**Background**

Machine builders need a compact synchronous servo motor for feed axes on machine tools and for robot joints. They buy it with a matching drive and cables, and their own fitters exchange it on site. The maker builds electric motors. Its winding machines lay wire through a needle 1.4 mm thick, and its lathes hold a total band of 0.018 mm on diameter.

**Goals**

- 2.7 Nm lasting at standstill, 8.1 Nm peak, speeds up to 6000 rpm.
- Rotor inertia no more than 1.7 kg cm², for quick reversals.
- Optical position feedback, absolute within one turn, with 128 sine periods, on 7 to 12 V.
- Two swivelling M23 × 1 outlets, one for power and one for feedback. Each turns by hand through at least 200° and stays where it is left.
- The encoder can be exchanged without opening the bearings or the winding.
- 20,000 motors a year, at a works cost of no more than €200.

**Constraints**

- Drive: 400 V mains, 3.1 A lasting, 12.4 A peak.
- Mounting: 82 mm square flange, 50 j6 pilot, four M6 screws on a 95 mm circle, tightened from behind the flange.
- Shaft end: 14 k6 × 30 mm, keyway 5 × 20 mm, M5 centre hole.
- Shaft load: 400 N across the middle of the shaft end and 100 N along it. The bearings must last 10,000 h under this at 6000 rpm.
- No more than 215 mm behind the mounting face, without the cable plugs.
- No more than 140 mm from the flange's lower edge to the top, with the plugs on. These are 28 mm thick and about 55 mm long.
- Mass no more than 4.2 kg.
- 40 °C surroundings, with no fan or coolant supply.
- Coolant splash and metal dust: IP65 with both plugs fitted.

## Design

**Torque inside an 82 mm square**

The flange fixes the width and the drive fixes the current, so I start with the magnetic parts. I choose a rotor 41 mm over its magnets and a stack 70 mm long. A 48 mm rotor would need only 51 mm of length for the same torque, but inertia then grows with the diameter squared, to about 2 kg cm². At 41 mm I count 0.74 for the iron, 0.43 for the magnets and 0.3 for shaft, end plates, bandage and bearing rings: about 1.5.

Eight poles face twelve slots, with one coil on each tooth. A distributed winding would run more smoothly, but its heads need about 25 mm at each end. Mine take 10.4 mm in front and 18.5 mm behind, resin included. The change would use up nearly all the length I have to spare.

The turns follow from the drive. With about 0.66 T over a tooth's 11.1 mm of bore and 70 mm of length, four coils of 55 turns in series give 3/√2 × 4 × 220 × 0.000513 = 0.96 Nm/A. The lasting torque then takes 2.8 A of the 3.1 A with cold magnets; at 100 °C they are about 9% weaker, and it takes all 3.1 A. At 6000 rpm the motor generates 0.96/√3 × 628 = 348 V. With 65 turns that would be 411 V, more than the mains. With 45 turns the lasting current would be 3.4 A, more than the drive gives. So 55 it is, in 0.63 mm wire.

The 1.4 mm needle sets the slot. Its mouth is 2 mm wide, and a 1.8 mm lane stays open between neighbouring coils. Resin fills the lane afterwards, parts the phases and carries heat to the iron. A phase has 220 turns of 0.173 m in 0.312 mm² of copper, which is 2.1 ohm. The three phases lose 50 W cold, at 2.8 A, and about 80 W at 100 °C and 3.1 A.

The field runs at 4 × 100 = 400 Hz, so the stator sheets are 0.35 mm M270-35A. The rotor sees a nearly steady field and does with 0.5 mm M400-50A.

Eight poles and twelve slots cog every 15°. Two rows of magnets, 7.5° apart, cancel the largest part. The cost limit rules out a second die for this. One lamination has its key tab 3.75° off a rib, and turning one pack over makes the other row. Each 7.4 g magnet pulls outward with 0.0074 × 0.019 × 628² = 55 N at 6000 rpm. A 0.3 mm glass bandage holds it and leaves a 0.4 mm air gap.

**A shell that carries heat and stays light**

I compare a one-piece cast housing and flange with a tube between two shields. A casting 130 mm deep with 1° of draft is 2.3 mm thicker at one end of its wall, all of it to be bored away. An extruded 6063-T6 tube has no draft, and its four long tie-screw holes come with the section. It is sawn, faced and bored. Its corners stand back to 27 mm from the axes, which gives an M6 head 1.6 mm of room beside it.

Flange, rear shield and encoder cover are pressure die-cast in A380 with 0.4 mm of stock on the turned faces. At 20,000 a year the dies pay, where milling from solid would not fit €200. Together with the tube they weigh about 0.87 kg. In iron they would weigh 2.3 kg and take the motor to about 5 kg.

The stack, 74.15 ±0.045 mm, is shrunk into a 74 JS7 bore with 0.09 to 0.21 mm of grip. At 180 °C the bore has grown by 0.27 mm, so even the tightest stack drops in. In service the aluminium outgrows the iron by 0.065 mm at 100 °C, which leaves 0.025 mm on the loosest pair. At 125 °C almost nothing is left. I estimate 17 Nm of hold there, and it must be tested.

Four M4 tie screws, 140 mm long, clamp the shell. At about 3 kN each, friction on a 41 mm radius holds 4 × 3000 × 0.15 × 0.041 = 74 Nm, against 8.1 Nm.

**Shaft and bearings**

The bearings stand 119 mm apart. The 400 N acts 29 mm in front of the first, which takes 400 × 148/119 = 497 N; the rear one takes 97 N. With 100 N along the shaft and 50 N from the preload washer, the front bearing's equivalent load is about 560 N. A 6003 with a rating near 6 kN would last about 3,400 h at 6000 rpm. A 6203 with about 9.5 kN reaches some 13,000 h.

The 6203 is located both ways, between a shoulder and a steel keeper, so the shaft end stays put. The 6201 behind floats under the wave washer, and an O-ring in its seat stops the outer ring from creeping.

The shaft is C45, turned and ground. It is weakest at the inner end of the keyway, which I count as an 11 mm round. Bending gives 32 × 400 × 7.8/(π × 11³) = 24 MPa there and peak torque 31 MPa, together about 59 MPa. A notch factor of 3 makes that 177 MPa, and the circlip groove with a factor of 5 sees about 140 MPa. C45 bears some 250 MPa in endless reversal.

A fluororubber lip seal runs on the 17 mm track at 5.3 m/s. O-rings close the shell's joints.

**Outlets above, encoder behind**

With the outlets on a pedestal behind the encoder, the barrels would end near 237 mm. I put the pedestal over the encoder chamber instead, and they end at 192.5 mm. Upright outlets would add the plugs' 55 mm to the height, so both are right-angled. Their axes are 32 mm apart, so two 28 mm plugs pass side by side.

Each outlet is a zinc base, elbow and lid with a turned brass barrel. Zinc takes the thin walls and small bosses, and its die casting suits 40,000 of each a year. A snap ring holds the elbow in its base. A corrugated ring between them makes the friction: 17 waves × 90 N × 0.2 × 9 mm = 2.8 Nm. It also bonds the shells electrically. A 60° finger meets a 60° rib in the shield, which leaves 240° of travel. The leads twist inside a silicone sleeve and never go round.

In the power insert each phase pin has 3.2 mm of air to the shell and 4.4 mm to the next phase. The earth pin stands 2 mm forward, so it makes first. Keys that differ in width and angle keep each plug out of the wrong barrel.

The encoder is bought. One central M4 screw clamps its hollow shaft to the rotor, and a 0.2 mm spring tether holds its body. By my estimate the tether has 45 N/mm at most across the shaft, so 0.04 mm of run-out loads the encoder's bearings with under 2 N.

**Order of assembly and service**

1. The stack is welded, lined, wound and spliced, then shrunk into the housing and potted.
2. The rotor is built on its shaft and pressed into the flange's bearing. Circlip and lip seal follow.
3. The housing goes over the rotor, then the shield and the tie screws.
4. The outlets are screwed down and their pins clicked in.
5. The encoder goes on last, under its own cover.

For an exchange, the fitter takes out four cover screws and lifts the cover at two notches. He unplugs the encoder and undoes its central screw and two tether screws. The new encoder needs its commutation offset stored.

**Check against the brief**

- 2.7 Nm lasting: not shown, as hot magnets need all of the 3.1 A. Hot flux and cooling in 40 °C must be worked out before release, and the temperature tested; a shortfall calls for a longer stack.
- 8.1 Nm peak: 8.4 A cold and 9.3 A hot before saturation, against 12.4 A; to be tested.
- 6000 rpm on 400 V: met, at 348 V unloaded and about 360 V with 1.4 Nm. The 8.1 Nm are not available there, as 8.4 A in 10 mH a phase at 400 Hz takes 211 V by itself. Iron and friction losses cut the lasting torque there to an estimated 1.4 Nm at a 60 K rise. That is the price of natural cooling.
- Inertia: met, about 1.5 of 1.7 kg cm².
- Feedback: met by the bought encoder, optical, single-turn, 128 periods, 7 to 12 V.
- Outlets: met, 240°. The last 30° inward at the rear need the neighbour turned aside; with it left pointing back, 210° remain. The 2.8 Nm takes a hand 73 N at the barrel's end; its hold against a cable's pull is to be tested.
- Encoder exchange: met, with seven screws, none of them at bearings or winding.
- Flange, screw circle and shaft end: met, with 82 mm, 95 mm and room for M6 heads behind, and 14 k6 × 30 mm, keyway 5 × 20 mm, M5.
- Pilot 50 j6: missed as drawn, by 0.002 mm at the lower limit, as the model allows the lathes' whole band. The lathes' 0.018 mm band gives +0.011/−0.007. The drawn lower limit must become −0.005, with every pilot gauged after turning and any under 49.995 mm scrapped. That would leave 49.995 to 50.011 mm, which is j6, and cost some flanges.
- Shaft loads: met, 177 MPa at the keyway, notch included, against some 250 MPa.
- Bearing life: met by calculation, about 13,000 h against 10,000 h; grease life is to be tested.
- Length: met, 192.5 mm with the outlets straight back and 194 mm at most as they swing, of 215 mm.
- Height: met, about 125 of 140 mm with plugs.
- Mass: met, 3.6 of 4.2 kg.
- IP65: to be tested, with both plugs on.
- €200 at 20,000 a year: not costed; parts and labour must be added up before release. The extruded tube, the die castings and the single rotor die serve it.

There is no brake, so a robot arm or a hanging axis can drop on someone when the power fails. The manual must therefore allow the motor on these only where the axis has a spring-applied holding brake of its own; whether the buyer's axes have one is still to be asked. Two 1 mm pins in the power outlet are kept free for a brake inside the motor, but that would add to the cost, and whether one fits in the 21 mm of length, 0.6 kg and 0.2 kg cm² left is still to be checked.

design.py (build123d, millimetres) builds the pieces and their assembly, and ends with product, the parts list, where each made piece names the folder of its shop programs. Its other words: bodies: what moves as one, the first standing still; joins: how the copies of a body hold; joints: a tree, each at 0 in the pose drawn; after: joints that move first; holds_by: the pair that keeps a setting, or hand, or load; flexible: thin and springy; stops: copies that meet at the end of a range; cables: drawn only; order: each copy with the way it comes from, and how far; show: about six seconds of the product at work; stands: false if it is held, hung or bolted down; mounted: what a wall, door or bench holds; part_of: the larger machine; in_place: wound, tied or threaded where it sits; yearly: how many are made in a year; spec: the ratings, loads, sizes and flows of such a product; drives: what moves each axis; tolerances: datums, sizes and fits that matter, by piece. Part 1 of 3:

FILE: design.py
"""Synchronous servo motor: 82 mm flange, 2.7 N m, 6000 rpm, optical encoder, two swivelling M23 connectors."""
import math
from functools import cache

from build123d import *


# Motor pieces have z along the shaft, to the rear, and y up. A station (_AT) is measured from the mounting face.
FRAME = 82
LENGTH = 185.5
SHIELD_AT = 139
COVER_AT = 175.5
STOCK = 0.4  # on the die castings' machined faces
ROOT_R = 0.6  # at the roots of cast ribs and bosses, and in the pockets' floors
SHUT_OFF = 3  # the lean of edges along which a mould's halves shut on each other

# Flange: IEC 60072 style, pilot 50 j6, four M6 screws on a 95 circle
FLANGE_T, FLANGE_CORNER, FLANGE_DRAFT, FLANGE_BREAK = 9, 6, 1, 0.4
BOLT_CIRCLE, BOLT_HOLE, BOLT_CHAMFER = 95, 6.6, 0.3
PILOT_D, PILOT_H = 50, 2.5
RECESS_D, RECESS_AT = 40, 1
SEAL_BORE, SEAL_W = 28, 5  # width
WEB_BORE = 26
FLANGE_FLOOR, HUB_WALL, RIB_T = 3.4, 3.2, 2.4
SPIGOT_L, SPIGOT_WALL, SPIGOT_PLAY = 6.5, 3.4, 0.04
SIDE_POCKET = [(37.4, 5.5, 1), (39.8, 5.5, 1), (38.5, 17.5, 1.2), (33.7, 17.5, 1.2)]  # the plate is cored out under the housing's end
CORNER_POCKET, ROUND_POCKET, CORING_FLOOR = (38.4, 2, 10), 5.4, 4  # radius, width, arc; diameter
SHOULDER_POCKET = (17.3, 3, 12, 4.5)  # eight in the bearing's shoulder: radius, width, arc, floor
CORD, GROOVE_W, GROOVE_DEPTH, GROOVE_LAND = 1.5, 2, 1.15, 2  # O-ring grooves

# Housing
CROWN_R = 110
NOTCH, NOTCH_R, SHOULDER_R = 27, 5, 4
HOUSING_L = SHIELD_AT - FLANGE_T
RAW_BORE, FRONT_BORE, STATOR_D = 72, 73, 74
TIE_X, TIE_Y, TIE_HOLE, TIE_L = 34.6, 22, 4.5, 140
TIES = [(sx * TIE_X, sy * TIE_Y) for sx, sy in ((1, 1), (-1, 1), (-1, -1), (1, -1))]
TIE_THREAD, TIE_DRILLED = 7.1, 8.2
PLATE_SIZE, PLATE_T, PLATE_AT = (30, 70), 0.2, 45

# Bearings (bore, outside, width, over the inner ring)
FRONT_BEARING, FRONT_BEARING_AT = (17, 40, 12, 24.4), 8
REAR_BEARING, REAR_BEARING_AT = (12, 32, 10, 18.4), 128
BEARING_FIT = 0.005  # shaft seats k5
WAVE_OD, WAVE_ID, WAVE_T, WAVE_GAP, WAVE_BITE = 31.6, 26.4, 0.4, 1.6, 0.2
CREEP_RING_AT, CREEP_GROOVE = REAR_BEARING_AT + REAR_BEARING[2] / 2, 1.25  # an O-ring keeps the floating ring from creeping in its seat
CLIP_GROOVE, CLIP_T, CLIP_PLAY = 16.2, 1, 0.1  # DIN 471 17 x 1
KEEPER_AT, KEEPER_NIP = FRONT_BEARING_AT + FRONT_BEARING[2], 0.2  # the outer ring, 12 +0/-0.12 wide, stands proud of the hub, so that the keeper clamps it
HUB_AT = KEEPER_AT - KEEPER_NIP
KEEPER_SIZE, KEEPER_CORNER, KEEPER_BORE, KEEPER_T, KEEPER_CIRCLE = 44, 5, 34, 2, 48
M3_HOLE, M3_THREAD, M3_DRILLED = 3.4, 7, 8.5

# Stator: 12 slots, needle-wound
STACK_AT, STACK_L, STATOR_SHEET = 36, 70, 0.35  # thin low-loss sheet, for 400 Hz
SLOTS, STATOR_BORE, SHRINK_FIT = 12, 42.4, 0.15  # the housing still grips the smallest stack when it is hot
TOOTH_W, SLOT_FLOOR, SLOT_MOUTH, TIP_H, WEDGE_H, SLOT_R = 5.1, 33.6, 2, 1.7, 0.7, 0.9
WELD_GROOVE_R = 1.2
LINER_T, LINER_FLAP = 0.3, 2
FORMER_T, SADDLE_H, SADDLE_R, FORMER_H, LIP_H = 1.2, 3.2, 2, 10, 8
FORMER_WALL, FORMER_LIP, LIP_W = (34.3, 36.1), (21.5, 23), 8
GATE_FLAT = 35.7  # on the former's rim, so that the gate's vestige clears the housing's bore
TURNS, WIRE_D, COIL_SPAN = 55, 0.63, (24.2, 32.4)  # the span lies along the tooth
NEEDLE_LANE = 1.8  # between the two coils of a slot: the 1.4 needle runs here, and then the resin parts the phases
POT_FRONT, POT_REAR = 10.4, 18.5  # resin level beyond the stack
CARRIER_FOOT, CARRIER_T, CARRIER_RIB, CARRIER_KEY = 1.6, 1.2, (0.9, 1.8), (2.8, 3)  # rib and key: wide, high
CHANNEL_R, CHANNEL_PITCH, JUMPER_D, END_ANGLE = 25, 3.3, 0.9, 10  # a coil's wire ends rise this far to both sides of its tooth
SPLICE_D, SPLICE_L, SPLICE_FOOT = 2.2, 7, 7.5
SENSOR_D, SENSOR_L, SENSOR_ANGLE, SENSOR_BED = 2.8, 7, 30, 0.02  # it lies along a coil's crown, tied down onto the wire
SENSOR_HOLE = 2.8  # in the carrier, for its leads

# Rotor: 8 poles in two rows
POLES, SKEW = 8, 7.5
CORE_D, CORE_BORE, PRESS_FIT = 35.4, 20, 0.04
ROTOR_SHEET, PACK_L = 0.5, STACK_L / 2  # the die ends each pack by its measured height, within 0.25
INTERLOCK_D, INTERLOCK_H, INTERLOCK_CIRCLE = 2, 0.25, 27.6
POLE_RIB_W, POLE_RIB_H = 1, 0.6
TAB_W, TAB_H, TAB_SLOT_DEPTH = 4, 1.2, 1.4
MAGNET_H, MAGNET_EDGE, MAGNET_W = 2.8, 1, 12.5
MAGNET_L = PACK_L - 0.4  # the gap between the rows takes up the tolerance of packs and magnets
ROTOR_D = CORE_D + 2 * MAGNET_H
BANDAGE_T = 0.3
END_PLATE_T, BALANCE_CIRCLE, BALANCE_HOLE, BALANCE_HOLES = 5, 30, 4, 8
END_PLATE_BORE, END_PLATE_RELIEF = CORE_BORE - 0.03, (31.6, 0.5)  # 0.07 tight, so that it still grips when it is hot; relief: diameter, depth

# Shaft: end to DIN 748 14 k6 x 30, keyway DIN 6885 A 5 x 20, centre hole DIN 332 M5
SHAFT_D, SHAFT_L, SHAFT_FIT = 14, 30, 0.005
KEY_W, KEY_L, KEY_DEPTH, KEY_END, KEY_ANGLE = 5, 20, 3, 2.8, 32
CENTRE_MOUTH, CENTRE_THREAD, CENTRE_DRILLED = 8.1, 12.5, 17
COLLAR_D, COLLAR_END = 23, STACK_AT - END_PLATE_T
ROTOR_END = STACK_AT + STACK_L + END_PLATE_T
SEAT_END = ROTOR_END + 4
NECK_D, TAIL_D, STUB_D, STUB_PLAY, STUB_AT, STUB_END = 17, 10, 8, 0.02, 149, 163
STUB_MOUTH, STUB_THREAD, STUB_DRILLED = 5, 9, 11.5

# Rear shield, measured from its joint face
SHIELD_T, SHIELD_PARTING, SHIELD_WEB = 4, 3, 1
SHIELD_L = COVER_AT - SHIELD_AT
BARREL_D = 65
CHAMBER_D, COVER_SEAT, CHAMBER_SEAT = 59.4, 61, 5.5
LUG_CIRCLE, LUG_R = 69, 3.4
PEDESTAL_W, PEDESTAL_TOP, PEDESTAL_FROM, PEDESTAL_END = 59.6, 44, 2, 28.8
SOCKET_X, SOCKET_AT, SOCKET_D = 16, 154.3, 19
STOP_R, STOP_SUNK, RING_ROOM = 6.3, 3.8, 20.2
SHAFT_HOLE, BOSS_FOOT = 22, -2.5
SHIELD_RIBS = (8, 119, 180, 225, 315)
SHIELD_POCKETS = [(31.7, 2.8, 12, 46, 5.3), (31.7, 2.8, 12, 12, 5.3), (39.1, 2.6, 8, 34, 5.3), (38.7, 1.8, 12, 13, 2.4)]  # radius, width, arc, angle from the top, floor
WINDOW_R, WINDOW_W, WINDOW_ANGLE, WINDOW_ARC, WINDOW_DRAFT = 23.9, 6.6, 48, 22, 5
GROMMET_FIT, GROMMET_LIP, GROMMET_T, PHASE_LEAD, SENSOR_LEAD, LEAD_GRIP = 0.3, 0.8, 1.2, 1.6, 1, 0.2
SENSOR_WAYS, PHASE_WAYS = (34, 39.5), (46, 53.5, 61)  # the leads' angles in the window
TETHER_R, EARTH_AT, EARTH_SEAT, SPOT_FACE = 25.2, (23, -8.5), 7, 8

# Encoder cover
COVER_RIM, COVER_WALL, COVER_SPIGOT, DOME_D = 3, 2.5, 5, 55
COVER_H = LENGTH - COVER_AT
PRY_W, PRY_H, PRY_FROM = 6, 1.5, 31.5  # notches under the rim, above and below

# Encoder and its tether
ENCODER_AT, ENCODER_D, ENCODER_L, ENCODER_HUB = 153, 37.5, 15, 12
PAD_X, PAD_Z, PAD_D, PAD_THREAD, PAD_DRILLED = 19.5, 7, 6, 6, 7  # the tether's two seats on the encoder's sides
HUB_END, BOARD_T = 15, 1.2
PLUG_X, PLUG_PITCH, PLUG_H = -12, 1.25, 4.5
TETHER_SEAT, TETHER_T, TETHER_BEND, TETHER_BORE = 11.7, 0.2, 1, 14
TETHER_HALF, TETHER_CORNER, LEG_W, LEG_END, LEG_CORNER = 17.6, 11, 7, 3.5, 2
LINK_Y, LINK_W, LINK_SPAN, LINK_POST = 20, 1.2, (-13.6, 4.8), 3.2
WING_FROM, WING_TIP, WING_SLOT = 22.4, 28.2, 5
TETHER_AT = SHIELD_AT + TETHER_SEAT

# Connectors, M23 x 1: z up from the pedestal, y along the barrel
BASE_W, BASE_H, BASE_CORNER, BASE_HOLES, BASE_SEAT = 26, 6.5, 3, 19.8, 5
SWIVEL_D, SWIVEL_PLAY, SWIVEL_END, SWIVEL_RANGE = 18, 0.05, -3.3, 240
RING_Z, RING_WIRE, RING_GROOVE, GLAND, GLAND_DEPTH, BORE_WAIST = -0.8, 1.6, 1.8, (20.4, 23.2), 0.75, 0.8
SWIVEL_GROOVE, FINGER_END, LEAD_BORE = 3.8, -8, 11
FRICTION_GROOVE, FRICTION_DEPTH = (0.6, 3.2), 0.6
FRICTION_W, FRICTION_T, FRICTION_H, FRICTION_WAVES = 2.5, 0.2, 0.8, 17  # the tolerance ring, free
SLEEVE_BORE, SLEEVE_WALL, SLEEVE_L = 10, 0.6, 23
BUNDLE_R, BUNDLE_FOOT = 2.9, -11  # the leads' circle in the swivel
STOP_ANGLE = (360 - SWIVEL_RANGE) / 2
ELBOW_R, ELBOW_FOOT, ELBOW_LEDGE, ELBOW_FLOOR, ELBOW_DRAFT = 11, 8, 10.2, 13, 0.6
HOOK_W, HOOK_Y, HOOK_BACK, HOOK_TOP, HOOK_RAMP = 8, 10.2, 12.3, 12.4, 12
CHEEK_AT, CHEEK_POCKET = (8.8, 13.2), (3.6, 5, 4.4)  # under the lid
BAND_W, BAND_R, BAND_TOP = 13.8, 13.1, 37.2
LID_SCREWS = [(-9.7, -2.8), (9.7, -2.8)]
LID_BOSS_R, LID_SEAT, LID_THREAD, LID_DRILLED = 3.9, 36.8, 7.5, 9
SEAM_Z, SEAM_Y, SEAM_R = 33, 7, 9
BROW_Y, BROW_R, BROW_ANGLE, BROW_TOP = -6.3, 9, 33, 36.4  # in front of the screws the seam sweeps up to the band
GASKET_T, GASKET_R, GASKET_LOBE, REBATE = 1.6, 10, 2.3, 1.25
BOND_AT, BOND_D, BOND_THREAD, BOND_DRILLED = (0, -2.4, 30), 7, 5.5, 6.5  # the lid's earth boss: its terminal points into the earth pin's chamber
LID_W, LID_TOP, LID_CHIN, LID_NOSE, LID_END, LID_DRAFT = 27, 39.5, 10.6, 0.5, 23.2, 1
# The lid's sections, at even steps from its nose to its neck: width, top, chin, fullness above and below (2 is round, 12 nearly square), height of the peak
LID_ROWS = [(LID_W, LID_TOP, LID_CHIN, 14, 15, 0),
            (LID_W, LID_TOP, LID_CHIN, 14, 15, 0),
            (LID_W, LID_TOP, LID_CHIN, 11.5, 15, 0),
            (LID_W, 39.4, LID_CHIN, 7, 14, 0),
            (LID_W, 39.1, LID_CHIN, 4.2, 7, 0.2),
            (LID_W, 38.8, 11.1, 2.8, 3.3, 0.5),
            (26.6, 38.5, 12.3, 2.1, 2, 0.7)]
PEAK_FLANK = 0.9  # over this width the peak's hollow flanks fall to a third
LID_SLOT_CIRCLE, LID_SLOT, LID_SLOT_ANGLE, LID_SLOT_DEPTH = 19.8, (1.8, 5.6), 23, 1.1
OUTLET_Z, OUTLET_D, OUTLET_PITCH, OUTLET_END, OUTLET_THREAD = 25.6, 23, 1, 38.2, 7
OUTLET_SEAT, OUTLET_BORE, OUTLET_FLOOR, BARREL_FOOT = 22, 19.6, 10, 2.7
CODING_H = 1  # the keys in the barrel's bore
INSERT_FACE, INSERT_PLAY, WAIST_AT, WAIST_L = 15, 0.2, 8.5, 1.2
LATCH_W, LATCH_T, LATCH_ROOT, LATCH_BARB, LATCH_SLOT = 2.4, 0.9, 11, 0.6, 1.1
PIN_TAIL, PIN_COLLAR, PIN_CLIP, PIN_TIP, PIN_PLAY, EARTH_LEAD = 4.5, 0.8, 2, 16, 0.1, 2


def polar(radius, angle):
    return radius * math.cos(math.radians(angle)), radius * math.sin(math.radians(angle))


def slope(length, angle):
    return length * math.tan(math.radians(angle))


def circle_of(diameter, count, start=0):
    return [polar(diameter / 2, start + k * 360 / count) for k in range(count)]


# The faces take the cable plugs of the motor's series: M23 power, 3 + PE + 4, and M23 signal, 10 poles
# Pins as (x, y, diameter, lead). The earth pin stands forward: it makes first and breaks last.
# Air from a phase: 3.2 to the shell, 4.4 to a phase, 5.5 to a brake pin, 7.7 to a sensor pin. Creepage: 5.3, 8.6, 8.4 and 10.5 at least.
POWER_PINS = [(0, -2, 2, EARTH_LEAD), *((*polar(5.6, 90 + 70 * k), 2, 0) for k in (-1, 0, 1)), *((*polar(6.7, 270 + 27 * (k - 1.5)), 1, 0) for k in range(4))]
SIGNAL_PINS = [(*p, 1, 0) for p in circle_of(11.4, 8, 22.5) + circle_of(4, 2)]
PIN_BODY, PIN_WELL = {1: 1.3, 2: 2.8}, {1: 2.2, 2: 4.2}
POWER_KEYS, SIGNAL_KEYS = [(270, 3)], [(270, 1.6), (45, 1.6)]  # (angle, width): neither plug enters the other's barrel
POWER_LATCHES, SIGNAL_LATCHES = (197, 343), (0, 180)
BASE_SCREWS = [(sx * BASE_HOLES / 2, sy * BASE_HOLES / 2) for sx, sy in ((1, 1), (-1, 1), (-1, -1), (1, -1))]
BOLTS, KEEPER_SCREWS, LUGS = (circle_of(circle, 4, 45) for circle in (BOLT_CIRCLE, KEEPER_CIRCLE, LUG_CIRCLE))
TETHER_SCREWS = circle_of(2 * TETHER_R, 2, 90)
ENCODER_PADS = [Location((side * PAD_X, 0, PAD_Z), (0, side * 90, 0)) for side in (1, -1)]
WELD_GROOVES, INTERLOCKS = circle_of(STATOR_D, 4, 360 / SLOTS), circle_of(INTERLOCK_CIRCLE, 4, 45)


def polygon(points):
    """A sketch through corners (x, y) or (x, y, corner radius)."""
    if sum(a[0] * b[1] - a[1] * b[0] for a, b in zip(points, points[1:] + points[:1])) < 0:
        points = points[::-1]
    with BuildSketch() as shape:
        Polygon(*[p[:2] for p in points], align=None)
        for x, y, radius in (p for p in points if len(p) == 3):
            fillet(shape.vertices().sort_by_distance((x, y, 0))[0], radius)
    return shape.sketch


def profile(points):
    """A half section (radius, z) to revolve about z."""
    return Plane.XZ * polygon(points)


def level(z):
    return Plane.XY.offset(z)


def drafted(sketch, length, angle):
    """A prism on the sketch, whose sides lean in by the draft angle."""
    plane = Plane(sketch.face())
    with BuildPart() as prism:
        extrude(sketch, length)
        sides = [f for f in prism.faces() if abs(f.normal_at().dot(plane.z_dir)) < 0.01]
        draft(sides, plane, math.copysign(1, length) * angle)
    return prism.part


def both_sides(half):
    """An outline from its right half."""
    return half + [(-p[0], *p[1:]) for p in reversed(half)]


def sector(inner, outer, angle, direction):
    with BuildSketch() as shape:
        Circle(outer)
        Circle(inner, mode=Mode.SUBTRACT)
        add(polygon([(0, 0), polar(2 * outer, direction - angle / 2), polar(2 * outer, direction + angle / 2)]), mode=Mode.INTERSECT)
    return shape.sketch


def arc_slot(radius, width, arc, direction):
    with BuildSketch() as slot:
        SlotArc(Edge.make_circle(radius, start_angle=direction - arc / 2, end_angle=direction + arc / 2), width)
    return slot.sketch


def tapped_hole(size, thread, drilled, point=140):
    """A blind tapped hole that goes down from z = 0."""
    core = (size - PITCH[size]) / 2
    tip = slope(core, 90 - point / 2)
    with BuildPart() as hole:
        revolve(profile([(0, 0), (size / 2, 0), (size / 2, -thread), (core, -thread), (core, -drilled), (0, -drilled - tip)]), Axis.Z)
    return hole.part


PITCH = {2.5: 0.45, 3: 0.5, 4: 0.7, 5: 0.8}


def ring_groove(radius, z, depth=GROOVE_DEPTH, width=GROOVE_W):
    """The corners of a ring's groove that starts at z in a spigot; with a negative depth, in a bore."""
    return [(radius, z), (radius - depth, z), (radius - depth, z + width), (radius, z + width)]


# ---------------------------------------------------------------- flange, housing, shield, cover


@cache
def flange_cores():
    """What the die's rear half sinks into the plate: pockets under the housing's end, and pins for the mounting holes and tie screws."""
    back = FLANGE_T + STOCK
    with BuildPart() as cores:
        with BuildSketch(level(back)):
            with PolarLocations(0, 4):
                add([polygon(SIDE_POCKET), polygon([(x, -y, r) for x, y, r in SIDE_POCKET]), arc_slot(*CORNER_POCKET, 45)])
            with Locations(*[(y, x) for x, y in TIES]):
                Circle(ROUND_POCKET / 2)
        extrude(amount=CORING_FLOOR - back, taper=2.5)
        fillet(cores.edges().group_by(Axis.Z)[0], ROOT_R)
        with Locations(*[(x, y, back) for x, y in BOLTS]):
            Cone(BOLT_HOLE / 2 - 0.7, BOLT_HOLE / 2 - 0.2, back + STOCK, align=(Align.CENTER, Align.CENTER, Align.MAX))
        with Locations(*[(x, y, back) for x, y in TIES]):
            Cone(1.25, 1.5, back - CORING_FLOOR, align=(Align.CENTER, Align.CENTER, Align.MAX))
    return cores.part


@cache
def flange_casting():
    back, spigot_end, hub_end, nose = FLANGE_T + STOCK, FLANGE_T + SPIGOT_L + STOCK, KEEPER_AT + STOCK, -PILOT_H - STOCK
    seat, spigot = FRONT_BEARING[1] / 2, FRONT_BORE / 2
    with BuildPart() as flange:
        with BuildSketch(level(back)):
            RectangleRounded(FRAME, FRAME, FLANGE_CORNER)
        extrude(amount=-back - STOCK, taper=FLANGE_DRAFT)
        # pilot, spigot and hub with the pocket between them; cored recess, seal bore and bearing seat
        revolve(profile([(RECESS_D / 2 - STOCK, nose), (PILOT_D / 2 + STOCK, nose), (PILOT_D / 2 + STOCK + 0.3, -STOCK, ROOT_R), (spigot + STOCK + 0.25, -STOCK),
                         (spigot + STOCK + 0.25, back), (spigot + STOCK, spigot_end), (0, spigot_end), (0, nose)]), Axis.Z)
        revolve(profile([(0, FLANGE_FLOOR), (spigot - SPIGOT_WALL - 0.6, FLANGE_FLOOR, 2), (spigot - SPIGOT_WALL + 0.1, spigot_end), (0, spigot_end)]), Axis.Z, mode=Mode.SUBTRACT)
        revolve(profile([(0, 0), (seat + HUB_WALL + 4, 0), (seat + HUB_WALL + 4, FLANGE_FLOOR), (seat + HUB_WALL + 0.9, FLANGE_FLOOR, 2), (seat + HUB_WALL, hub_end), (0, hub_end)]), Axis.Z)
        with BuildSketch(level(FLANGE_FLOOR - 0.5)):  # ribs and screw bosses
            with PolarLocations((seat + spigot) / 2, 8, 22.5):
                Rectangle(spigot - seat - 3, RIB_T + 0.8)
        extrude(amount=FLANGE_T, taper=3)
        fillet(flange.edges(Select.NEW), ROOT_R)
        with Locations(*[(x, y, FLANGE_FLOOR - 0.5) for x, y in KEEPER_SCREWS]):
            Cone(3.9, 3.2, hub_end - FLANGE_FLOOR + 0.5, align=(Align.CENTER, Align.CENTER, Align.MIN))
        fillet(flange.edges(Select.NEW).filter_by_position(Axis.Z, 0, KEEPER_AT), ROOT_R)
        revolve(profile([(0, nose), (RECESS_D / 2 - STOCK, nose), (RECESS_D / 2 - STOCK - 0.3, RECESS_AT - STOCK, 1.5), (WEB_BORE / 2 - STOCK, RECESS_AT - STOCK, 1),
                         (WEB_BORE / 2 - STOCK - 0.5, FRONT_BEARING_AT + STOCK), (seat - STOCK - 0.6, FRONT_BEARING_AT + STOCK, 1.5), (seat - STOCK, hub_end), (0, hub_end)]),
                Axis.Z, mode=Mode.SUBTRACT)
        *pocket, floor = SHOULDER_POCKET
        for angle in range(0, 360, 45):
            extrude(level(FRONT_BEARING_AT + 2) * arc_slot(*pocket, angle), floor - FRONT_BEARING_AT - 2, taper=2.5, mode=Mode.SUBTRACT)
        fillet(flange.edges().filter_by_position(Axis.Z, floor - 0.01, floor + 0.01), ROOT_R)
        add(flange_cores(), mode=Mode.SUBTRACT)
    return flange.part


# Turned contours (radius, z), in the order in which they are cut
FLANGE_SPIGOT_R = (FRONT_BORE - SPIGOT_PLAY) / 2
FLANGE_GROOVE_AT = FLANGE_T + GROOVE_LAND
FLANGE_REAR = [(FLANGE_SPIGOT_R - 0.4, FLANGE_T + SPIGOT_L), (FLANGE_SPIGOT_R, FLANGE_T + SPIGOT_L - 1), (FLANGE_SPIGOT_R, FLANGE_T, 0.4), (FRAME * 0.7, FLANGE_T)]
FLANGE_SEAT = [(FRONT_BEARING[1] / 2 + 0.5, HUB_AT), (FRONT_BEARING[1] / 2, HUB_AT - 0.5), (FRONT_BEARING[1] / 2, FRONT_BEARING_AT),
               (WEB_BORE / 2, FRONT_BEARING_AT), (WEB_BORE / 2, RECESS_AT + SEAL_W - 1)]
FLANGE_FRONT = [(PILOT_D / 2 - 0.6, -PILOT_H), (PILOT_D / 2, -PILOT_H + 0.6), (PILOT_D / 2, 0, 0.4), (FRAME * 0.7, 0)]
FLANGE_RECESS = [(RECESS_D / 2 + 0.4, -PILOT_H), (RECESS_D / 2, -PILOT_H + 0.4), (RECESS_D / 2, RECESS_AT, 0.4), (SEAL_BORE / 2 + 0.2, RECESS_AT),
                 (SEAL_BORE / 2, RECESS_AT + 0.6), (SEAL_BORE / 2, RECESS_AT + SEAL_W), (WEB_BORE / 2 - 2, RECESS_AT + SEAL_W)]


def make_flange():
    with BuildPart() as flange:
        add(flange_casting())
        far, out = FRAME * 0.7, KEEPER_AT + 2
        revolve(profile([(0, out), (0, HUB_AT), (29, HUB_AT), (29, FLANGE_T + SPIGOT_L), *FLANGE_REAR, (far, out)]), Axis.Z, mode=Mode.SUBTRACT)
        revolve(profile(ring_groove(FLANGE_SPIGOT_R, FLANGE_GROOVE_AT)), Axis.Z, mode=Mode.SUBTRACT)
        revolve(profile([(0, HUB_AT), *FLANGE_SEAT, (0, FLANGE_SEAT[-1][1])]), Axis.Z, mode=Mode.SUBTRACT)
        revolve(profile([(0, -PILOT_H - 2), (0, -PILOT_H), *FLANGE_FRONT, (far, -PILOT_H - 2)]), Axis.Z, mode=Mode.SUBTRACT)
        revolve(profile([(0, -PILOT_H), *FLANGE_RECESS, (0, RECESS_AT + SEAL_W)]), Axis.Z, mode=Mode.SUBTRACT)
        chamfer([edge for face in flange.faces().filter_by(Plane.XY) if face.bounding_box().size.X > FRAME - 1 for edge in face.outer_wire().edges()], FLANGE_BREAK)
        with Locations(*[Location((x, y, 0), (180, 0, 0)) for x, y in BOLTS], *[(x, y, FLANGE_T) for x, y in BOLTS]):
            CounterSinkHole(BOLT_HOLE / 2, BOLT_HOLE / 2 + BOLT_CHAMFER, counter_sink_angle=90)
        with Locations(*[(x, y, FLANGE_T) for x, y in TIES]):
            add(tapped_hole(4, TIE_THREAD, TIE_DRILLED, point=180), mode=Mode.SUBTRACT)
        with Locations(*[(x, y, HUB_AT) for x, y in KEEPER_SCREWS]):
            add(tapped_hole(3, M3_THREAD, M3_DRILLED), mode=Mode.SUBTRACT)
    return flange.part


@cache
def housing_outline():
    """Four crowned faces; the corners are recessed for the mounting screws."""
    with BuildSketch() as outline:
        Circle(FRAME)
        for angle in range(0, 360, 90):
            with Locations(Rot(0, 0, angle) * Pos(CROWN_R - FRAME / 2, 0)):
                Circle(CROWN_R, mode=Mode.INTERSECT)
        with GridLocations(2 * NOTCH + FRAME, 2 * NOTCH + FRAME, 2, 2):
            RectangleRounded(FRAME, FRAME, NOTCH_R, mode=Mode.SUBTRACT)
        fillet([v for v in outline.vertices() if max(abs(v.X), abs(v.Y)) > NOTCH + NOTCH_R + 1], SHOULDER_R)
    return outline.sketch


HOUSING_BORE = [(STATOR_D / 2 + 0.4, HOUSING_L), (STATOR_D / 2, HOUSING_L - 1), (STATOR_D / 2, STACK_AT - FLANGE_T), (FRONT_BORE / 2, STACK_AT - FLANGE_T),
                (FRONT_BORE / 2, 1), (FRONT_BORE / 2 + 0.5, 0)]


def make_housing():
    with BuildPart() as housing:
        extrude(housing_outline(), HOUSING_L)
        revolve(profile([(0, HOUSING_L), *HOUSING_BORE, (0, 0)]), Axis.Z, mode=Mode.SUBTRACT)
        with Locations(*TIES):
            Hole(TIE_HOLE / 2)
    return housing.part


def make_rating_plate():
    width, length = PLATE_SIZE
    with BuildPart() as plate:
        with BuildSketch():
            with Locations((0, -CROWN_R)):
                add(sector(CROWN_R, CROWN_R + PLATE_T, math.degrees(width / CROWN_R), 90))
        extrude(amount=length)
    return plate.part


SHIELD_SEAT_END = REAR_BEARING_AT + REAR_BEARING[2] + WAVE_GAP - SHIELD_AT
SHIELD_HUB_END = REAR_BEARING_AT - SHIELD_AT - 1
SOCKET_Z = SOCKET_AT - SHIELD_AT


@cache
def chamber_core():
    with BuildPart() as core:
        mouth = CHAMBER_D / 2
        revolve(profile([(0, SHIELD_T), (mouth - slope(SHIELD_L - SHIELD_T, 1.7), SHIELD_T, 1), (mouth, SHIELD_L + STOCK), (0, SHIELD_L + STOCK)]), Axis.Z)
    return core.part


@cache
def socket_cores():
    """The two lead ways through the pedestal; the rib in each stops its connector's swivel."""
    with BuildPart() as cores:
        for side in (-1, 1):
            top = Plane((side * SOCKET_X, PEDESTAL_TOP - STOP_SUNK + STOCK, SOCKET_Z), x_dir=(-side, 0, 0), z_dir=(0, -1, 0))
            with BuildSketch(top):
                Circle(SOCKET_D / 2)
            extrude(amount=-STOP_SUNK - 1, taper=-2)
            with BuildSketch(top):
                Circle(SOCKET_D / 2)
                add(sector(STOP_R, SOCKET_D, STOP_ANGLE, 0), mode=Mode.SUBTRACT)
            extrude(amount=PEDESTAL_TOP - 16, taper=2)
    return cores.part


@cache
def shield_pockets():
    with BuildPart() as pockets:
        for *size, aside, floor in SHIELD_POCKETS:
            for side in (1, -1):
                extrude(level(-STOCK) * arc_slot(*size, 90 + side * aside), floor + STOCK, taper=3)
        fillet(pockets.edges().filter_by(Plane.XY).filter_by_position(Axis.Z, 0, SHIELD_L), ROOT_R)
    return pockets.part


@cache
def shield_casting():
    end, seat, spigot = SHIELD_L + STOCK, REAR_BEARING[1] / 2, STATOR_D / 2
    with BuildPart() as shield:
        add(drafted(level(SHIELD_PARTING) * housing_outline(), SHIELD_T - SHIELD_PARTING, 15))
        add(drafted(level(SHIELD_PARTING) * housing_outline(), -SHIELD_PARTING - STOCK, 6))
        with BuildSketch(level(SHIELD_T)) as barrel:
            Circle(BARREL_D / 2 + 0.55)
            with Locations(*LUGS):
                Circle(LUG_R + 0.55)
            fillet([v for v in barrel.vertices() if abs(math.hypot(v.X, v.Y) - BARREL_D / 2 - 0.55) < 0.01 and abs(v.Y) > 1], 1.5)
        extrude(amount=end - SHIELD_T, taper=1)
        with BuildPart() as pedestal:
            plan = level(SHIELD_PARTING) * polygon(both_sides([(PEDESTAL_W / 2, 10), (PEDESTAL_W / 2, PEDESTAL_TOP + STOCK + 0.4, 1.8)]))
            extrude(plan, PEDESTAL_END - SHIELD_PARTING, taper=1)
            fillet(pedestal.edges().group_by(Axis.Z)[-1].filter_by(lambda e: e.center().Y > 11), 1)
            add(drafted(plan, PEDESTAL_FROM - SHIELD_PARTING, 30))
        # spigot and bearing hub
        revolve(profile([(0, -STOCK), (spigot + STOCK + 0.25, -STOCK), (spigot + STOCK, -SPIGOT_L - STOCK), (0, -SPIGOT_L - STOCK)]), Axis.Z)
        revolve(profile([(spigot - SPIGOT_WALL + 0.1, -SPIGOT_L - STOCK), (spigot - SPIGOT_WALL - 0.4, SHIELD_WEB, 2),
                         (seat + HUB_WALL + 0.5, SHIELD_WEB, 2), (seat + HUB_WALL + 0.1, -SPIGOT_L - STOCK)]), Axis.Z, mode=Mode.SUBTRACT)
        with BuildSketch(level(-SPIGOT_L - STOCK)):
            Circle(seat + HUB_WALL + 0.1)
        extrude(amount=SHIELD_HUB_END + SPIGOT_L, taper=3)
        with BuildSketch(level(SHIELD_WEB + 0.5)):
            with Locations(*[Rot(0, 0, a) * Pos((seat + spigot) / 2, 0) for a in SHIELD_RIBS]):
                Rectangle(spigot - seat - 3, RIB_T + 0.6)
        extrude(amount=-SPIGOT_L, taper=3)
        fillet(shield.edges(Select.NEW), ROOT_R)
        add(chamber_core(), mode=Mode.SUBTRACT)
        for (x, y), height in [(p, TETHER_SEAT) for p in TETHER_SCREWS] + [(EARTH_AT, EARTH_SEAT + 0.5)]:
            with BuildSketch(level(SHIELD_T - 0.5)):
                SlotCenterPoint((1.1 * x, 1.1 * y), (x, y), 8)
                Circle(CHAMBER_D / 2, mode=Mode.INTERSECT)
            extrude(amount=height - SHIELD_T + 0.5, taper=2.5)
            fillet(shield.edges(Select.NEW), ROOT_R)
        with Locations((*EARTH_AT, BOSS_FOOT)):
            Cone(3.3, 3.7, SHIELD_WEB + 0.5 - BOSS_FOOT, align=(Align.CENTER, Align.CENTER, Align.MIN))
        fillet(shield.edges(Select.NEW), ROOT_R)
        revolve(profile([(0, SHIELD_HUB_END - STOCK), (seat - STOCK, SHIELD_HUB_END - STOCK), (seat - STOCK - 0.6, SHIELD_SEAT_END - STOCK, 1.5),
                         (SHAFT_HOLE / 2 + 0.3, SHIELD_SEAT_END - STOCK), (SHAFT_HOLE / 2, SHIELD_T), (0, SHIELD_T)]), Axis.Z, mode=Mode.SUBTRACT)
        extrude(level(SHIELD_T) * lead_window(), -SHIELD_T, taper=-WINDOW_DRAFT, mode=Mode.SUBTRACT)
        add(socket_cores(), mode=Mode.SUBTRACT)
        # cored out under the pedestal and between the lead ways
        add(shield_pockets(), mode=Mode.SUBTRACT)
        with BuildSketch(level(PEDESTAL_END)):
            with Locations((0, (BARREL_D / 2 + PEDESTAL_TOP) / 2 - 0.3)):
                RectangleRounded(6.4, 7.4, 2)
        extrude(amount=-PEDESTAL_END + PEDESTAL_FROM + 3.5, taper=2, mode=Mode.SUBTRACT)
        fillet(shield.edges(Select.LAST).group_by(Axis.Z)[0], ROOT_R)
    return shield.part


def lead_window(width=WINDOW_W):
    return arc_slot(WINDOW_R, width, WINDOW_ARC, WINDOW_ANGLE)


def make_lead_grommet():
    """It grips the winding's leads in the window, between its lip and the window's taper, and stretches over their crimped pins; z = 0 is the chamber's floor."""
    with BuildPart() as grommet:
        extrude(lead_window(WINDOW_W + 2 * GROMMET_FIT), SHIELD_WEB - SHIELD_T, taper=-WINDOW_DRAFT)
        extrude(lead_window(WINDOW_W + 2 * GROMMET_LIP), GROMMET_T)
        for ways, lead in ((SENSOR_WAYS, SENSOR_LEAD), (PHASE_WAYS, PHASE_LEAD)):
            with Locations(*[polar(WINDOW_R, a) for a in ways]):
                Hole((lead - LEAD_GRIP) / 2)
    return grommet.part


SHIELD_SPIGOT_R = (STATOR_D - SPIGOT_PLAY) / 2
SHIELD_GROOVE_AT, CREEP_GROOVE_AT = -GROOVE_LAND - GROOVE_W, CREEP_RING_AT - SHIELD_AT - GROOVE_W / 2
SHIELD_FRONT = [(SHIELD_SPIGOT_R - 0.4, -SPIGOT_L), (SHIELD_SPIGOT_R, -SPIGOT_L + 1), (SHIELD_SPIGOT_R, 0, 0.4), (FRAME * 0.6, 0)]
SHIELD_SEAT = [(REAR_BEARING[1] / 2 + 0.5, SHIELD_HUB_END), (REAR_BEARING[1] / 2, SHIELD_HUB_END + 0.5), (REAR_BEARING[1] / 2, SHIELD_SEAT_END), (SHAFT_HOLE / 2 - 1, SHIELD_SEAT_END)]
SHIELD_MOUTH = [(COVER_SEAT / 2 + 0.4, SHIELD_L), (COVER_SEAT / 2, SHIELD_L - 1), (COVER_SEAT / 2, SHIELD_L - CHAMBER_SEAT), (COVER_SEAT / 2 - 1.5, SHIELD_L - CHAMBER_SEAT - 1.5)]
PEDESTAL_HOLES = [(side * SOCKET_X + x, SOCKET_Z + y) for side in (1, -1) for x, y in BASE_SCREWS]
PEDESTAL_THREAD, PEDESTAL_DRILLED = 6, 7.2


def make_rear_shield():
    with BuildPart() as shield:
        add(shield_casting())
        out = SHIELD_HUB_END - 2
        revolve(profile([(0, out), (0, SHIELD_HUB_END), (26, SHIELD_HUB_END), (26, -SPIGOT_L), *SHIELD_FRONT, (FRAME * 0.6, out)]), Axis.Z, mode=Mode.SUBTRACT)
        revolve(profile(ring_groove(SHIELD_SPIGOT_R, SHIELD_GROOVE_AT)), Axis.Z, mode=Mode.SUBTRACT)
        revolve(profile([(0, SHIELD_HUB_END), *SHIELD_SEAT, (0, SHIELD_SEAT_END)]), Axis.Z, mode=Mode.SUBTRACT)
        revolve(profile(ring_groove(REAR_BEARING[1] / 2, CREEP_GROOVE_AT, -CREEP_GROOVE)), Axis.Z, mode=Mode.SUBTRACT)
        revolve(profile([(0, SHIELD_L), *SHIELD_MOUTH, (0, SHIELD_MOUTH[-1][1])]), Axis.Z, mode=Mode.SUBTRACT)
        split(bisect_by=level(SHIELD_L), keep=Keep.BOTTOM)
        split(bisect_by=Plane.ZX.offset(PEDESTAL_TOP), keep=Keep.BOTTOM)
        with Locations(*TIES):
            Hole(TIE_HOLE / 2)
        with Locations((*EARTH_AT, EARTH_SEAT)):
            Cylinder(SPOT_FACE / 2, 1, align=(Align.CENTER, Align.CENTER, Align.MIN), mode=Mode.SUBTRACT)  # bare spot face for the earth terminal
            Cylinder(1.5, EARTH_SEAT - BOSS_FOOT, align=(Align.CENTER, Align.CENTER, Align.MAX), mode=Mode.SUBTRACT)
        with Locations(*[(x, y, SHIELD_L) for x, y in LUGS], *[(x, y, TETHER_SEAT) for x, y in TETHER_SCREWS]):
            add(tapped_hole(3, M3_THREAD, M3_DRILLED), mode=Mode.SUBTRACT)
        # these counterbores keep the swivels' wire rings from opening
        with Locations(*[Location((side * SOCKET_X, PEDESTAL_TOP, SOCKET_Z), (-90, 0, 0)) for side in (1, -1)]):
            Hole(RING_ROOM / 2, STOP_SUNK)
        with Locations(*[Location((x, PEDESTAL_TOP, z), (-90, 0, 0)) for x, z in PEDESTAL_HOLES]):
            add(tapped_hole(3, PEDESTAL_THREAD, PEDESTAL_DRILLED), mode=Mode.SUBTRACT)
    return shield.part


COVER_SPIGOT_R = (COVER_SEAT - 0.06) / 2
COVER_GROOVE_AT = -1.2 - GROOVE_W
COVER_JOINT = [(COVER_SPIGOT_R - 0.3, -COVER_SPIGOT), (COVER_SPIGOT_R, -COVER_SPIGOT + 0.8), (COVER_SPIGOT_R, 0, 0.4), (LUG_CIRCLE / 2 + LUG_R + 1, 0)]


def pry_notches():
    """A screwdriver in these lifts the cover out of its O-ring."""
    with BuildPart() as notches:
        with BuildSketch(level(-STOCK)):
            with PolarLocations(PRY_FROM + PRY_W / 2, 2, 90):
                RectangleRounded(PRY_W, PRY_W + 0.4, 1)
        extrude(amount=PRY_H + STOCK, taper=5)
    return notches.part


@cache
def cover_casting():
    with BuildPart() as cover:
        with BuildSketch(level(-STOCK)) as rim:
            Circle(BARREL_D / 2 + 0.5)
            with Locations(*LUGS):
                Circle(LUG_R + 0.3)
            fillet([v for v in rim.vertices() if abs(math.hypot(v.X, v.Y) - BARREL_D / 2 - 0.5) < 0.01 and abs(v.Y) > 1], 1.5)
        extrude(amount=COVER_RIM + STOCK, taper=3)
        fillet(cover.edges().group_by(Axis.Z)[-1], 0.8)
        inner = DOME_D / 2 - COVER_WALL
        revolve(profile([(0, COVER_H), (DOME_D / 2 - 1, COVER_H, 4), (DOME_D / 2, COVER_RIM, 1), (DOME_D / 2 + 2, COVER_RIM), (COVER_SPIGOT_R + 2 * STOCK, -STOCK),
                         (COVER_SPIGOT_R + STOCK, -COVER_SPIGOT - STOCK), (0, -COVER_SPIGOT - STOCK)]), Axis.Z)
        revolve(profile([(0, COVER_H - COVER_WALL), (inner - 0.7, COVER_H - COVER_WALL, 2), (inner + 1.6, -COVER_SPIGOT - STOCK), (0, -COVER_SPIGOT - STOCK)]), Axis.Z, mode=Mode.SUBTRACT)
        with Locations(*[(x, y, -STOCK) for x, y in LUGS]):
            Cone(M3_HOLE / 2 + 0.35, M3_HOLE / 2, COVER_RIM + STOCK, align=(Align.CENTER, Align.CENTER, Align.MIN), mode=Mode.SUBTRACT)
        add(pry_notches(), mode=Mode.SUBTRACT)
    return cover.part


def make_encoder_cover():
    with BuildPart() as cover:
        add(cover_casting())
        out = -COVER_SPIGOT - 1
        revolve(profile([(0, out), (0, -COVER_SPIGOT), *COVER_JOINT, (COVER_JOINT[-1][0], out)]), Axis.Z, mode=Mode.SUBTRACT)
        revolve(profile(ring_groove(COVER_SPIGOT_R, COVER_GROOVE_AT)), Axis.Z, mode=Mode.SUBTRACT)
    return cover.part


TIE_SHANK, TIE_HEAD, TIE_HEAD_H, TIE_KEY, TIE_SOCKET, TIE_THREAD_L = 3.55, 7, 4, 3, 2.2, 12
TIE_HEAD_SHAPE = [(TIE_SHANK / 2, 0, 0.2), (TIE_HEAD / 2, 0, 0.3), (TIE_HEAD / 2, TIE_HEAD_H, 0.5), (0, TIE_HEAD_H)]


def make_tie_screw():
    """M4, class 8.8, head to ISO 4762; the shank keeps the blank's diameter."""
    with BuildPart() as screw:
        revolve(profile([(0, -TIE_L), (TIE_SHANK / 2, -TIE_L), (2, 0.25 - TIE_L), (2, TIE_THREAD_L - TIE_L), (TIE_SHANK / 2, TIE_THREAD_L - TIE_L), *TIE_HEAD_SHAPE]), Axis.Z)
        with BuildSketch(level(TIE_HEAD_H)):
            RegularPolygon(TIE_KEY / 2, 6, major_radius=False)
        extrude(amount=-TIE_SOCKET, mode=Mode.SUBTRACT)
    return screw.part


def make_bearing_keeper():
    with BuildPart() as keeper:
        with BuildSketch():
            RectangleRounded(KEEPER_SIZE, KEEPER_SIZE, KEEPER_CORNER)
            Circle(KEEPER_BORE / 2, mode=Mode.SUBTRACT)
            with Locations(*KEEPER_SCREWS):
                Circle(M3_HOLE / 2, mode=Mode.SUBTRACT)
        extrude(amount=KEEPER_T)
    return keeper.part


# ---------------------------------------------------------------- stator

SLOT_PITCH = 360 / SLOTS


def slot_half_width(depth):
    """Half the slot's width at this distance from the axis; the teeth have parallel flanks."""
    return slope(depth, SLOT_PITCH / 2) - TOOTH_W / 2 / math.cos(math.radians(SLOT_PITCH / 2))


TIP_AT = STATOR_BORE / 2 + TIP_H
WEDGE_AT = TIP_AT + WEDGE_H
SLOT_SIDE = [(SLOT_MOUTH / 2, STATOR_BORE / 2 - 1), (SLOT_MOUTH / 2, TIP_AT, 0.3), (slot_half_width(WEDGE_AT), WEDGE_AT, SLOT_R), (slot_half_width(SLOT_FLOOR), SLOT_FLOOR, SLOT_R)]
SLOT_TURNS = [(k + 0.5) * SLOT_PITCH for k in range(SLOTS)]
TOOTH_TURNS = [k * SLOT_PITCH for k in range(SLOTS)]


def make_stator_lamination():
    with BuildPart() as sheet:
        with BuildSketch():
            Circle((STATOR_D + SHRINK_FIT) / 2)
            Circle(STATOR_BORE / 2, mode=Mode.SUBTRACT)
            with PolarLocations(0, SLOTS, SLOT_PITCH / 2):
                add(polygon(both_sides(SLOT_SIDE)), mode=Mode.SUBTRACT)
            with Locations(*WELD_GROOVES):
                Circle(WELD_GROOVE_R, mode=Mode.SUBTRACT)
        extrude(amount=STATOR_SHEET)
    return sheet.part


LINER_L = STACK_L + 2 * FORMER_T
FLAP_WAY = (Vector(*SLOT_SIDE[1][:2]) - Vector(*SLOT_SIDE[2][:2])).normalized()
FLAP_END = Vector(*SLOT_SIDE[2][:2]) + FLAP_WAY * LINER_FLAP
LINER_PATH = both_sides([(FLAP_END.X, FLAP_END.Y), SLOT_SIDE[2], SLOT_SIDE[3]])


@cache
def make_slot_liner():
    """Folded film; its flaps lie under the teeth's tips."""
    with BuildPart() as liner:
        with BuildSketch():
            with BuildLine():
                FilletPolyline(*[p[:2] for p in LINER_PATH], radius=SLOT_R)
                offset(amount=LINER_T, side=Side.LEFT)
            make_face()
        extrude(amount=LINER_L, dir=(0, 0, 1))
    return liner.part

@cache
def make_coil_former():
    with BuildPart() as former:
        with BuildSketch():
            Circle(FORMER_WALL[1])
            Circle(FORMER_LIP[0], mode=Mode.SUBTRACT)
        extrude(amount=FORMER_T)
        revolve(profile([(FORMER_WALL[0], FORMER_T), (FORMER_WALL[1], FORMER_T), (FORMER_WALL[1] - 0.2, FORMER_H), (FORMER_WALL[0] + 0.2, FORMER_H)]), Axis.Z)
        flat = [(GATE_FLAT, 0), (GATE_FLAT, FORMER_T), (GATE_FLAT - 0.15, FORMER_H), (STATOR_D / 2, FORMER_H), (STATOR_D / 2, 0)]
        extrude(Plane.XZ * polygon(flat), LIP_W, both=True, mode=Mode.SUBTRACT)
        with BuildPart(mode=Mode.PRIVATE) as tooth:
            # the saddle that the coil is wound over, and the lip that keeps it out of the bore
            saddle = polygon(both_sides([(TOOTH_W / 2, FORMER_T), (TOOTH_W / 2 - 0.05, SADDLE_H, SADDLE_R - 0.1)]))
            extrude(Plane.XZ.offset(-FORMER_LIP[1] + 0.6) * saddle, -(FORMER_WALL[0] - FORMER_LIP[1] + 1.2))
            extrude(level(FORMER_T) * sector(*FORMER_LIP, math.degrees(LIP_W / FORMER_LIP[0]), 90), LIP_H - FORMER_T, taper=1.5)
        with PolarLocations(0, SLOTS):
            add(tooth.part)
        with BuildSketch():
            with PolarLocations(0, SLOTS, SLOT_PITCH / 2):
                add(polygon(both_sides(SLOT_SIDE)))
        extrude(amount=FORMER_T, mode=Mode.SUBTRACT)
        # notches for the wire ends and the resin
        with PolarLocations(0, SLOTS, SLOT_PITCH / 2):
            add(Solid.extrude((Plane.XZ.offset(-SLOT_FLOOR) * polygon(both_sides([(1.4, SADDLE_H, 1), (1.7, FORMER_H + 1)]))).face(), (0, 4, 0)), mode=Mode.SUBTRACT)
    return former.part


COIL_HOLE = (TOOTH_W + 2 * LINER_T, STACK_L + 2 * SADDLE_H)


def coil_build(along):
    """The coil's thickness at this place along its tooth: it fills the slot up to the needle's lane."""
    return slope(along, SLOT_PITCH / 2) - NEEDLE_LANE / 2 / math.cos(math.radians(SLOT_PITCH / 2)) - COIL_HOLE[0] / 2


def head_height(radius, angle):
    """The top of the rear winding head, above the stack."""
    along, across = polar(radius, (angle + SLOT_PITCH / 2) % SLOT_PITCH - SLOT_PITCH / 2)
    aside = max(abs(across) - COIL_HOLE[0] / 2 + SADDLE_R, 0)
    return SADDLE_H - SADDLE_R + math.sqrt((SADDLE_R + coil_build(along)) ** 2 - aside**2)


@cache
def coil_envelope():
    with BuildPart() as coil:
        for radius in COIL_SPAN:
            build = coil_build(radius)
            with BuildSketch(Plane.XZ.offset(-radius)):
                RectangleRounded(COIL_HOLE[0] + 2 * build, COIL_HOLE[1] + 2 * build, SADDLE_R + build)
        loft(ruled=True)
    return coil.part


def make_coil():
    """The turns are drawn as their bundle, of which the enamelled wire fills 69%; its middle is z = 0."""
    with BuildPart() as coil:
        add(coil_envelope())
        with BuildSketch(Plane.XZ):
            RectangleRounded(*COIL_HOLE, SADDLE_R)
        extrude(amount=-STATOR_D / 2, mode=Mode.SUBTRACT)
    return coil.part


# The rear winding head, measured from the stack's rear face
PHASES = [((k + 1) * SLOT_PITCH, CHANNEL_R + k * CHANNEL_PITCH) for k in range(3)]  # first tooth, channel's radius
COIL_STEP = 3 * SLOT_PITCH
JUMPERS = [[(first + k * COIL_STEP + END_ANGLE, first + (k + 1) * COIL_STEP - END_ANGLE) for k in range(3)] for first, _ in PHASES]  # from, to
LAST_ENDS = [first + 3 * COIL_STEP + END_ANGLE for first, _ in PHASES]
LEAD_SPLICES, STAR_POINT = [(radius, first - END_ANGLE) for first, radius in PHASES], (PHASES[1][1], LAST_ENDS[2])
SPLICES = [Pos(*polar(*at), SPLICE_FOOT) for at in (*LEAD_SPLICES, STAR_POINT)]
SENSOR = Rot(0, 0, SENSOR_ANGLE) * Location((COIL_SPAN[0], 0, head_height(COIL_SPAN[0], 0) - SENSOR_BED), (0, 90 - SLOT_PITCH / 2, 0)) * Pos(-SENSOR_D / 2, 0)
CARRIER_FLOOR, CARRIER_RIM = CARRIER_FOOT + CARRIER_T, (FORMER_WALL[0] + 0.2, FORMER_WALL[1] - 0.2)
CARRIER_KEYS = [SLOT_TURNS[k] for k in (1, 5, 9)]


@cache
def make_jumper_carrier():
    """It stands on the rear former, keyed in its notches. Each phase has a channel of its own; holes pass the wire ends and hold the splices."""
    (inner, outer), (rib, high), (key, deep) = CARRIER_RIM, CARRIER_RIB, CARRIER_KEY
    bore, top = CHANNEL_R - (CHANNEL_PITCH + rib) / 2 - 0.3, CARRIER_FLOOR + high
    with BuildPart() as carrier:
        revolve(profile([(bore, CARRIER_FOOT), (inner, CARRIER_FOOT), (inner, 0), (outer, 0), (outer - 0.15, top), (inner + 0.1, top),
                         (inner, CARRIER_FLOOR), (bore, CARRIER_FLOOR)]), Axis.Z)
        with BuildSketch(level(CARRIER_FLOOR)):
            for _, radius in reversed(PHASES):
                Circle(radius - (CHANNEL_PITCH - rib) / 2)
                Circle(radius - (CHANNEL_PITCH + rib) / 2, mode=Mode.SUBTRACT)
        extrude(amount=high, taper=1)
        with BuildSketch():
            for turn in CARRIER_KEYS:
                add(sector(inner, outer, math.degrees(key / outer), turn))
        extrude(amount=-deep, taper=2)
        with BuildSketch(level(CARRIER_FOOT)):
            for (_, radius), jumpers, last in zip(PHASES, JUMPERS, (*LAST_ENDS[:2], None)):
                for angle in [a for start, end in jumpers for a in (start + 2, end - 2)] + ([last + 2] if last else []):
                    SlotArc(Edge.make_circle(radius, start_angle=angle - 3, end_angle=angle + 3), 2 * JUMPER_D)
            with Locations(*[polar(*at) for at in (*LEAD_SPLICES, STAR_POINT)]):
                Circle(SPLICE_D / 2)
            with Locations(polar(COIL_SPAN[1], SENSOR_ANGLE)):
                Circle(SENSOR_HOLE / 2)
        extrude(amount=CARRIER_T, mode=Mode.SUBTRACT)
    return carrier.part


def make_potting():
    """Resin round both winding heads and through the slots. It buries the jumpers, the splices, the sensor and the leads' ends; z = 0 is the stack's front face."""
    with BuildPart() as resin:
        for start, length, outside in ((0, -POT_FRONT, FRONT_BORE), (STACK_L, POT_REAR, STATOR_D)):
            with BuildSketch(level(start)):
                Circle(outside / 2)
                Circle(STATOR_BORE / 2, mode=Mode.SUBTRACT)
            extrude(amount=length)
        with BuildSketch():
            with PolarLocations(0, SLOTS, SLOT_PITCH / 2):
                add(polygon(both_sides([(NEEDLE_LANE / 2 + 0.05, TIP_AT + 0.3), (NEEDLE_LANE / 2 + 0.05, SLOT_FLOOR - LINER_T)])))
        extrude(amount=STACK_L)
        with Locations(*[Location((0, 0, STACK_L / 2), (0, 0, a)) for a in TOOTH_TURNS]):
            add(coil_envelope(), mode=Mode.SUBTRACT)
        with Locations(*[Location((0, 0, -FORMER_T), (0, 0, a)) for a in SLOT_TURNS]):
            add(make_slot_liner(), mode=Mode.SUBTRACT)
        with Locations(Rot(0, 180, 0), Pos(0, 0, STACK_L)):
            add(make_coil_former(), mode=Mode.SUBTRACT)
        with Locations((0, 0, STACK_L)):
            add([Pos(0, 0, FORMER_H) * make_jumper_carrier(), SENSOR * make_sleeved_part(SENSOR_D, SENSOR_L), *(place * make_sleeved_part(SPLICE_D, SPLICE_L) for place in SPLICES)],
                mode=Mode.SUBTRACT)
    return resin.part


def make_sleeved_part(diameter, length):
    """The temperature sensor, or a crimp splice, in its sleeve."""
    with BuildPart() as sleeve:
        Cylinder(diameter / 2, length, align=(Align.CENTER, Align.CENTER, Align.MIN))
        fillet(sleeve.edges().sort_by(Axis.Z)[0], diameter / 4)
    return sleeve.part


# ---------------------------------------------------------------- rotor

END_R, SEAT_R, STUB_R = (SHAFT_D + SHAFT_FIT) / 2, (CORE_BORE + PRESS_FIT) / 2, (STUB_D - STUB_PLAY) / 2
FRONT_R, REAR_R = (FRONT_BEARING[0] + BEARING_FIT) / 2, (REAR_BEARING[0] + BEARING_FIT) / 2
SHAFT_FRONT = [(END_R - 1, -SHAFT_L), (END_R, -SHAFT_L + 1), (END_R, 0, 0.6), (FRONT_R - 0.4, 0), (FRONT_R, 1),
               (FRONT_R, KEEPER_AT), (COLLAR_D / 2 - 0.5, KEEPER_AT), (COLLAR_D / 2, KEEPER_AT + 0.5), (COLLAR_D / 2, COLLAR_END)]
TAIL_AT = REAR_BEARING_AT + REAR_BEARING[2] + 1
SHAFT_REAR = [(STUB_R - 0.5, STUB_END), (STUB_R, STUB_END - 0.5), (STUB_R, STUB_AT), (TAIL_D / 2, STUB_AT), (TAIL_D / 2, TAIL_AT + 1.5),
              (REAR_R, TAIL_AT - 0.5), (REAR_R, REAR_BEARING_AT), (NECK_D / 2 - 0.5, REAR_BEARING_AT), (NECK_D / 2, REAR_BEARING_AT - 0.5),
              (NECK_D / 2, SEAT_END, 0.6), (SEAT_R - 0.4, SEAT_END), (SEAT_R, SEAT_END - 1), (SEAT_R, COLLAR_END)]
CLIP_AT = FRONT_BEARING_AT - CLIP_T
TAB_SLOT_FROM = STACK_AT - TAB_W / 2


def make_shaft():
    with BuildPart() as shaft:
        revolve(profile([(0, -SHAFT_L), *SHAFT_FRONT, *SHAFT_REAR[::-1], (0, STUB_END)]), Axis.Z)
        revolve(profile(ring_groove(FRONT_R, CLIP_AT - CLIP_PLAY, FRONT_R - CLIP_GROOVE / 2, CLIP_T + CLIP_PLAY)), Axis.Z, mode=Mode.SUBTRACT)
        with BuildSketch(Plane.ZX.offset(SHAFT_D / 2 - KEY_DEPTH)):
            with Locations((-SHAFT_L + KEY_END + KEY_L / 2, 0)):
                SlotOverall(KEY_L, KEY_W)
        extrude(amount=KEY_DEPTH, mode=Mode.SUBTRACT)
        # keyway for the laminations' tabs
        with BuildSketch(Plane.ZX.offset(CORE_BORE / 2 - TAB_SLOT_DEPTH)):
            with Locations(((TAB_SLOT_FROM + SEAT_END + TAB_W) / 2, 0)):
                SlotOverall(SEAT_END + TAB_W - TAB_SLOT_FROM, TAB_W)
        extrude(amount=TAB_SLOT_DEPTH + 1, mode=Mode.SUBTRACT)
        with Locations(Location((0, 0, -SHAFT_L), (180, 0, 0))):
            add(tapped_hole(5, CENTRE_THREAD, CENTRE_DRILLED), mode=Mode.SUBTRACT)
            CounterSinkHole(2, CENTRE_MOUTH / 2, 4, 60)
        with Locations((0, 0, STUB_END)):
            add(tapped_hole(4, STUB_THREAD, STUB_DRILLED), mode=Mode.SUBTRACT)
            CounterSinkHole(1.5, STUB_MOUTH / 2, 2, 60)
    return shaft.part


@cache
def rotor_outline():
    with BuildSketch() as outline:
        Circle(CORE_D / 2)
        with PolarLocations(CORE_D / 2, POLES, SKEW / 2):
            RectangleRounded(2 * POLE_RIB_H, POLE_RIB_W, 0.25)
    return outline.sketch


def make_rotor_lamination():
    """Half-sheared pegs lock the sheets into a pack in the die. The tab lies half the skew off a rib: turned over, the same pack makes the other row."""
    with BuildPart() as sheet:
        with BuildSketch():
            add(rotor_outline())
            with BuildSketch(mode=Mode.SUBTRACT):
                Circle(CORE_BORE / 2)
                with Locations((0, CORE_BORE / 2)):
                    RectangleRounded(TAB_W - 0.04, 2 * TAB_H, 0.3, mode=Mode.SUBTRACT)
        extrude(amount=ROTOR_SHEET)
        for z, mode in ((ROTOR_SHEET, Mode.ADD), (0, Mode.SUBTRACT)):
            with BuildSketch(level(z)):
                with Locations(*INTERLOCKS):
                    Circle(INTERLOCK_D / 2)
            extrude(amount=INTERLOCK_H, mode=mode)
    return sheet.part


@cache
def magnet_section():
    foot = math.sqrt((CORE_D / 2) ** 2 - (MAGNET_W / 2) ** 2)
    with BuildSketch() as section:
        with BuildLine():
            ThreePointArc((foot, MAGNET_W / 2), (CORE_D / 2, 0), (foot, -MAGNET_W / 2))
            Line((foot, -MAGNET_W / 2), (foot + MAGNET_EDGE, -MAGNET_W / 2))
            ThreePointArc((foot + MAGNET_EDGE, -MAGNET_W / 2), (ROTOR_D / 2, 0), (foot + MAGNET_EDGE, MAGNET_W / 2))
            Line((foot + MAGNET_EDGE, MAGNET_W / 2), (foot, MAGNET_W / 2))
        make_face()
    return section.sketch


def make_magnet():
    with BuildPart() as magnet:
        extrude(magnet_section(), MAGNET_L, dir=(0, 0, 1))
    return magnet.part


def magnet_turns(row):
    return [(row - 0.5) * SKEW + (k + 0.5) * 360 / POLES for k in range(POLES)]
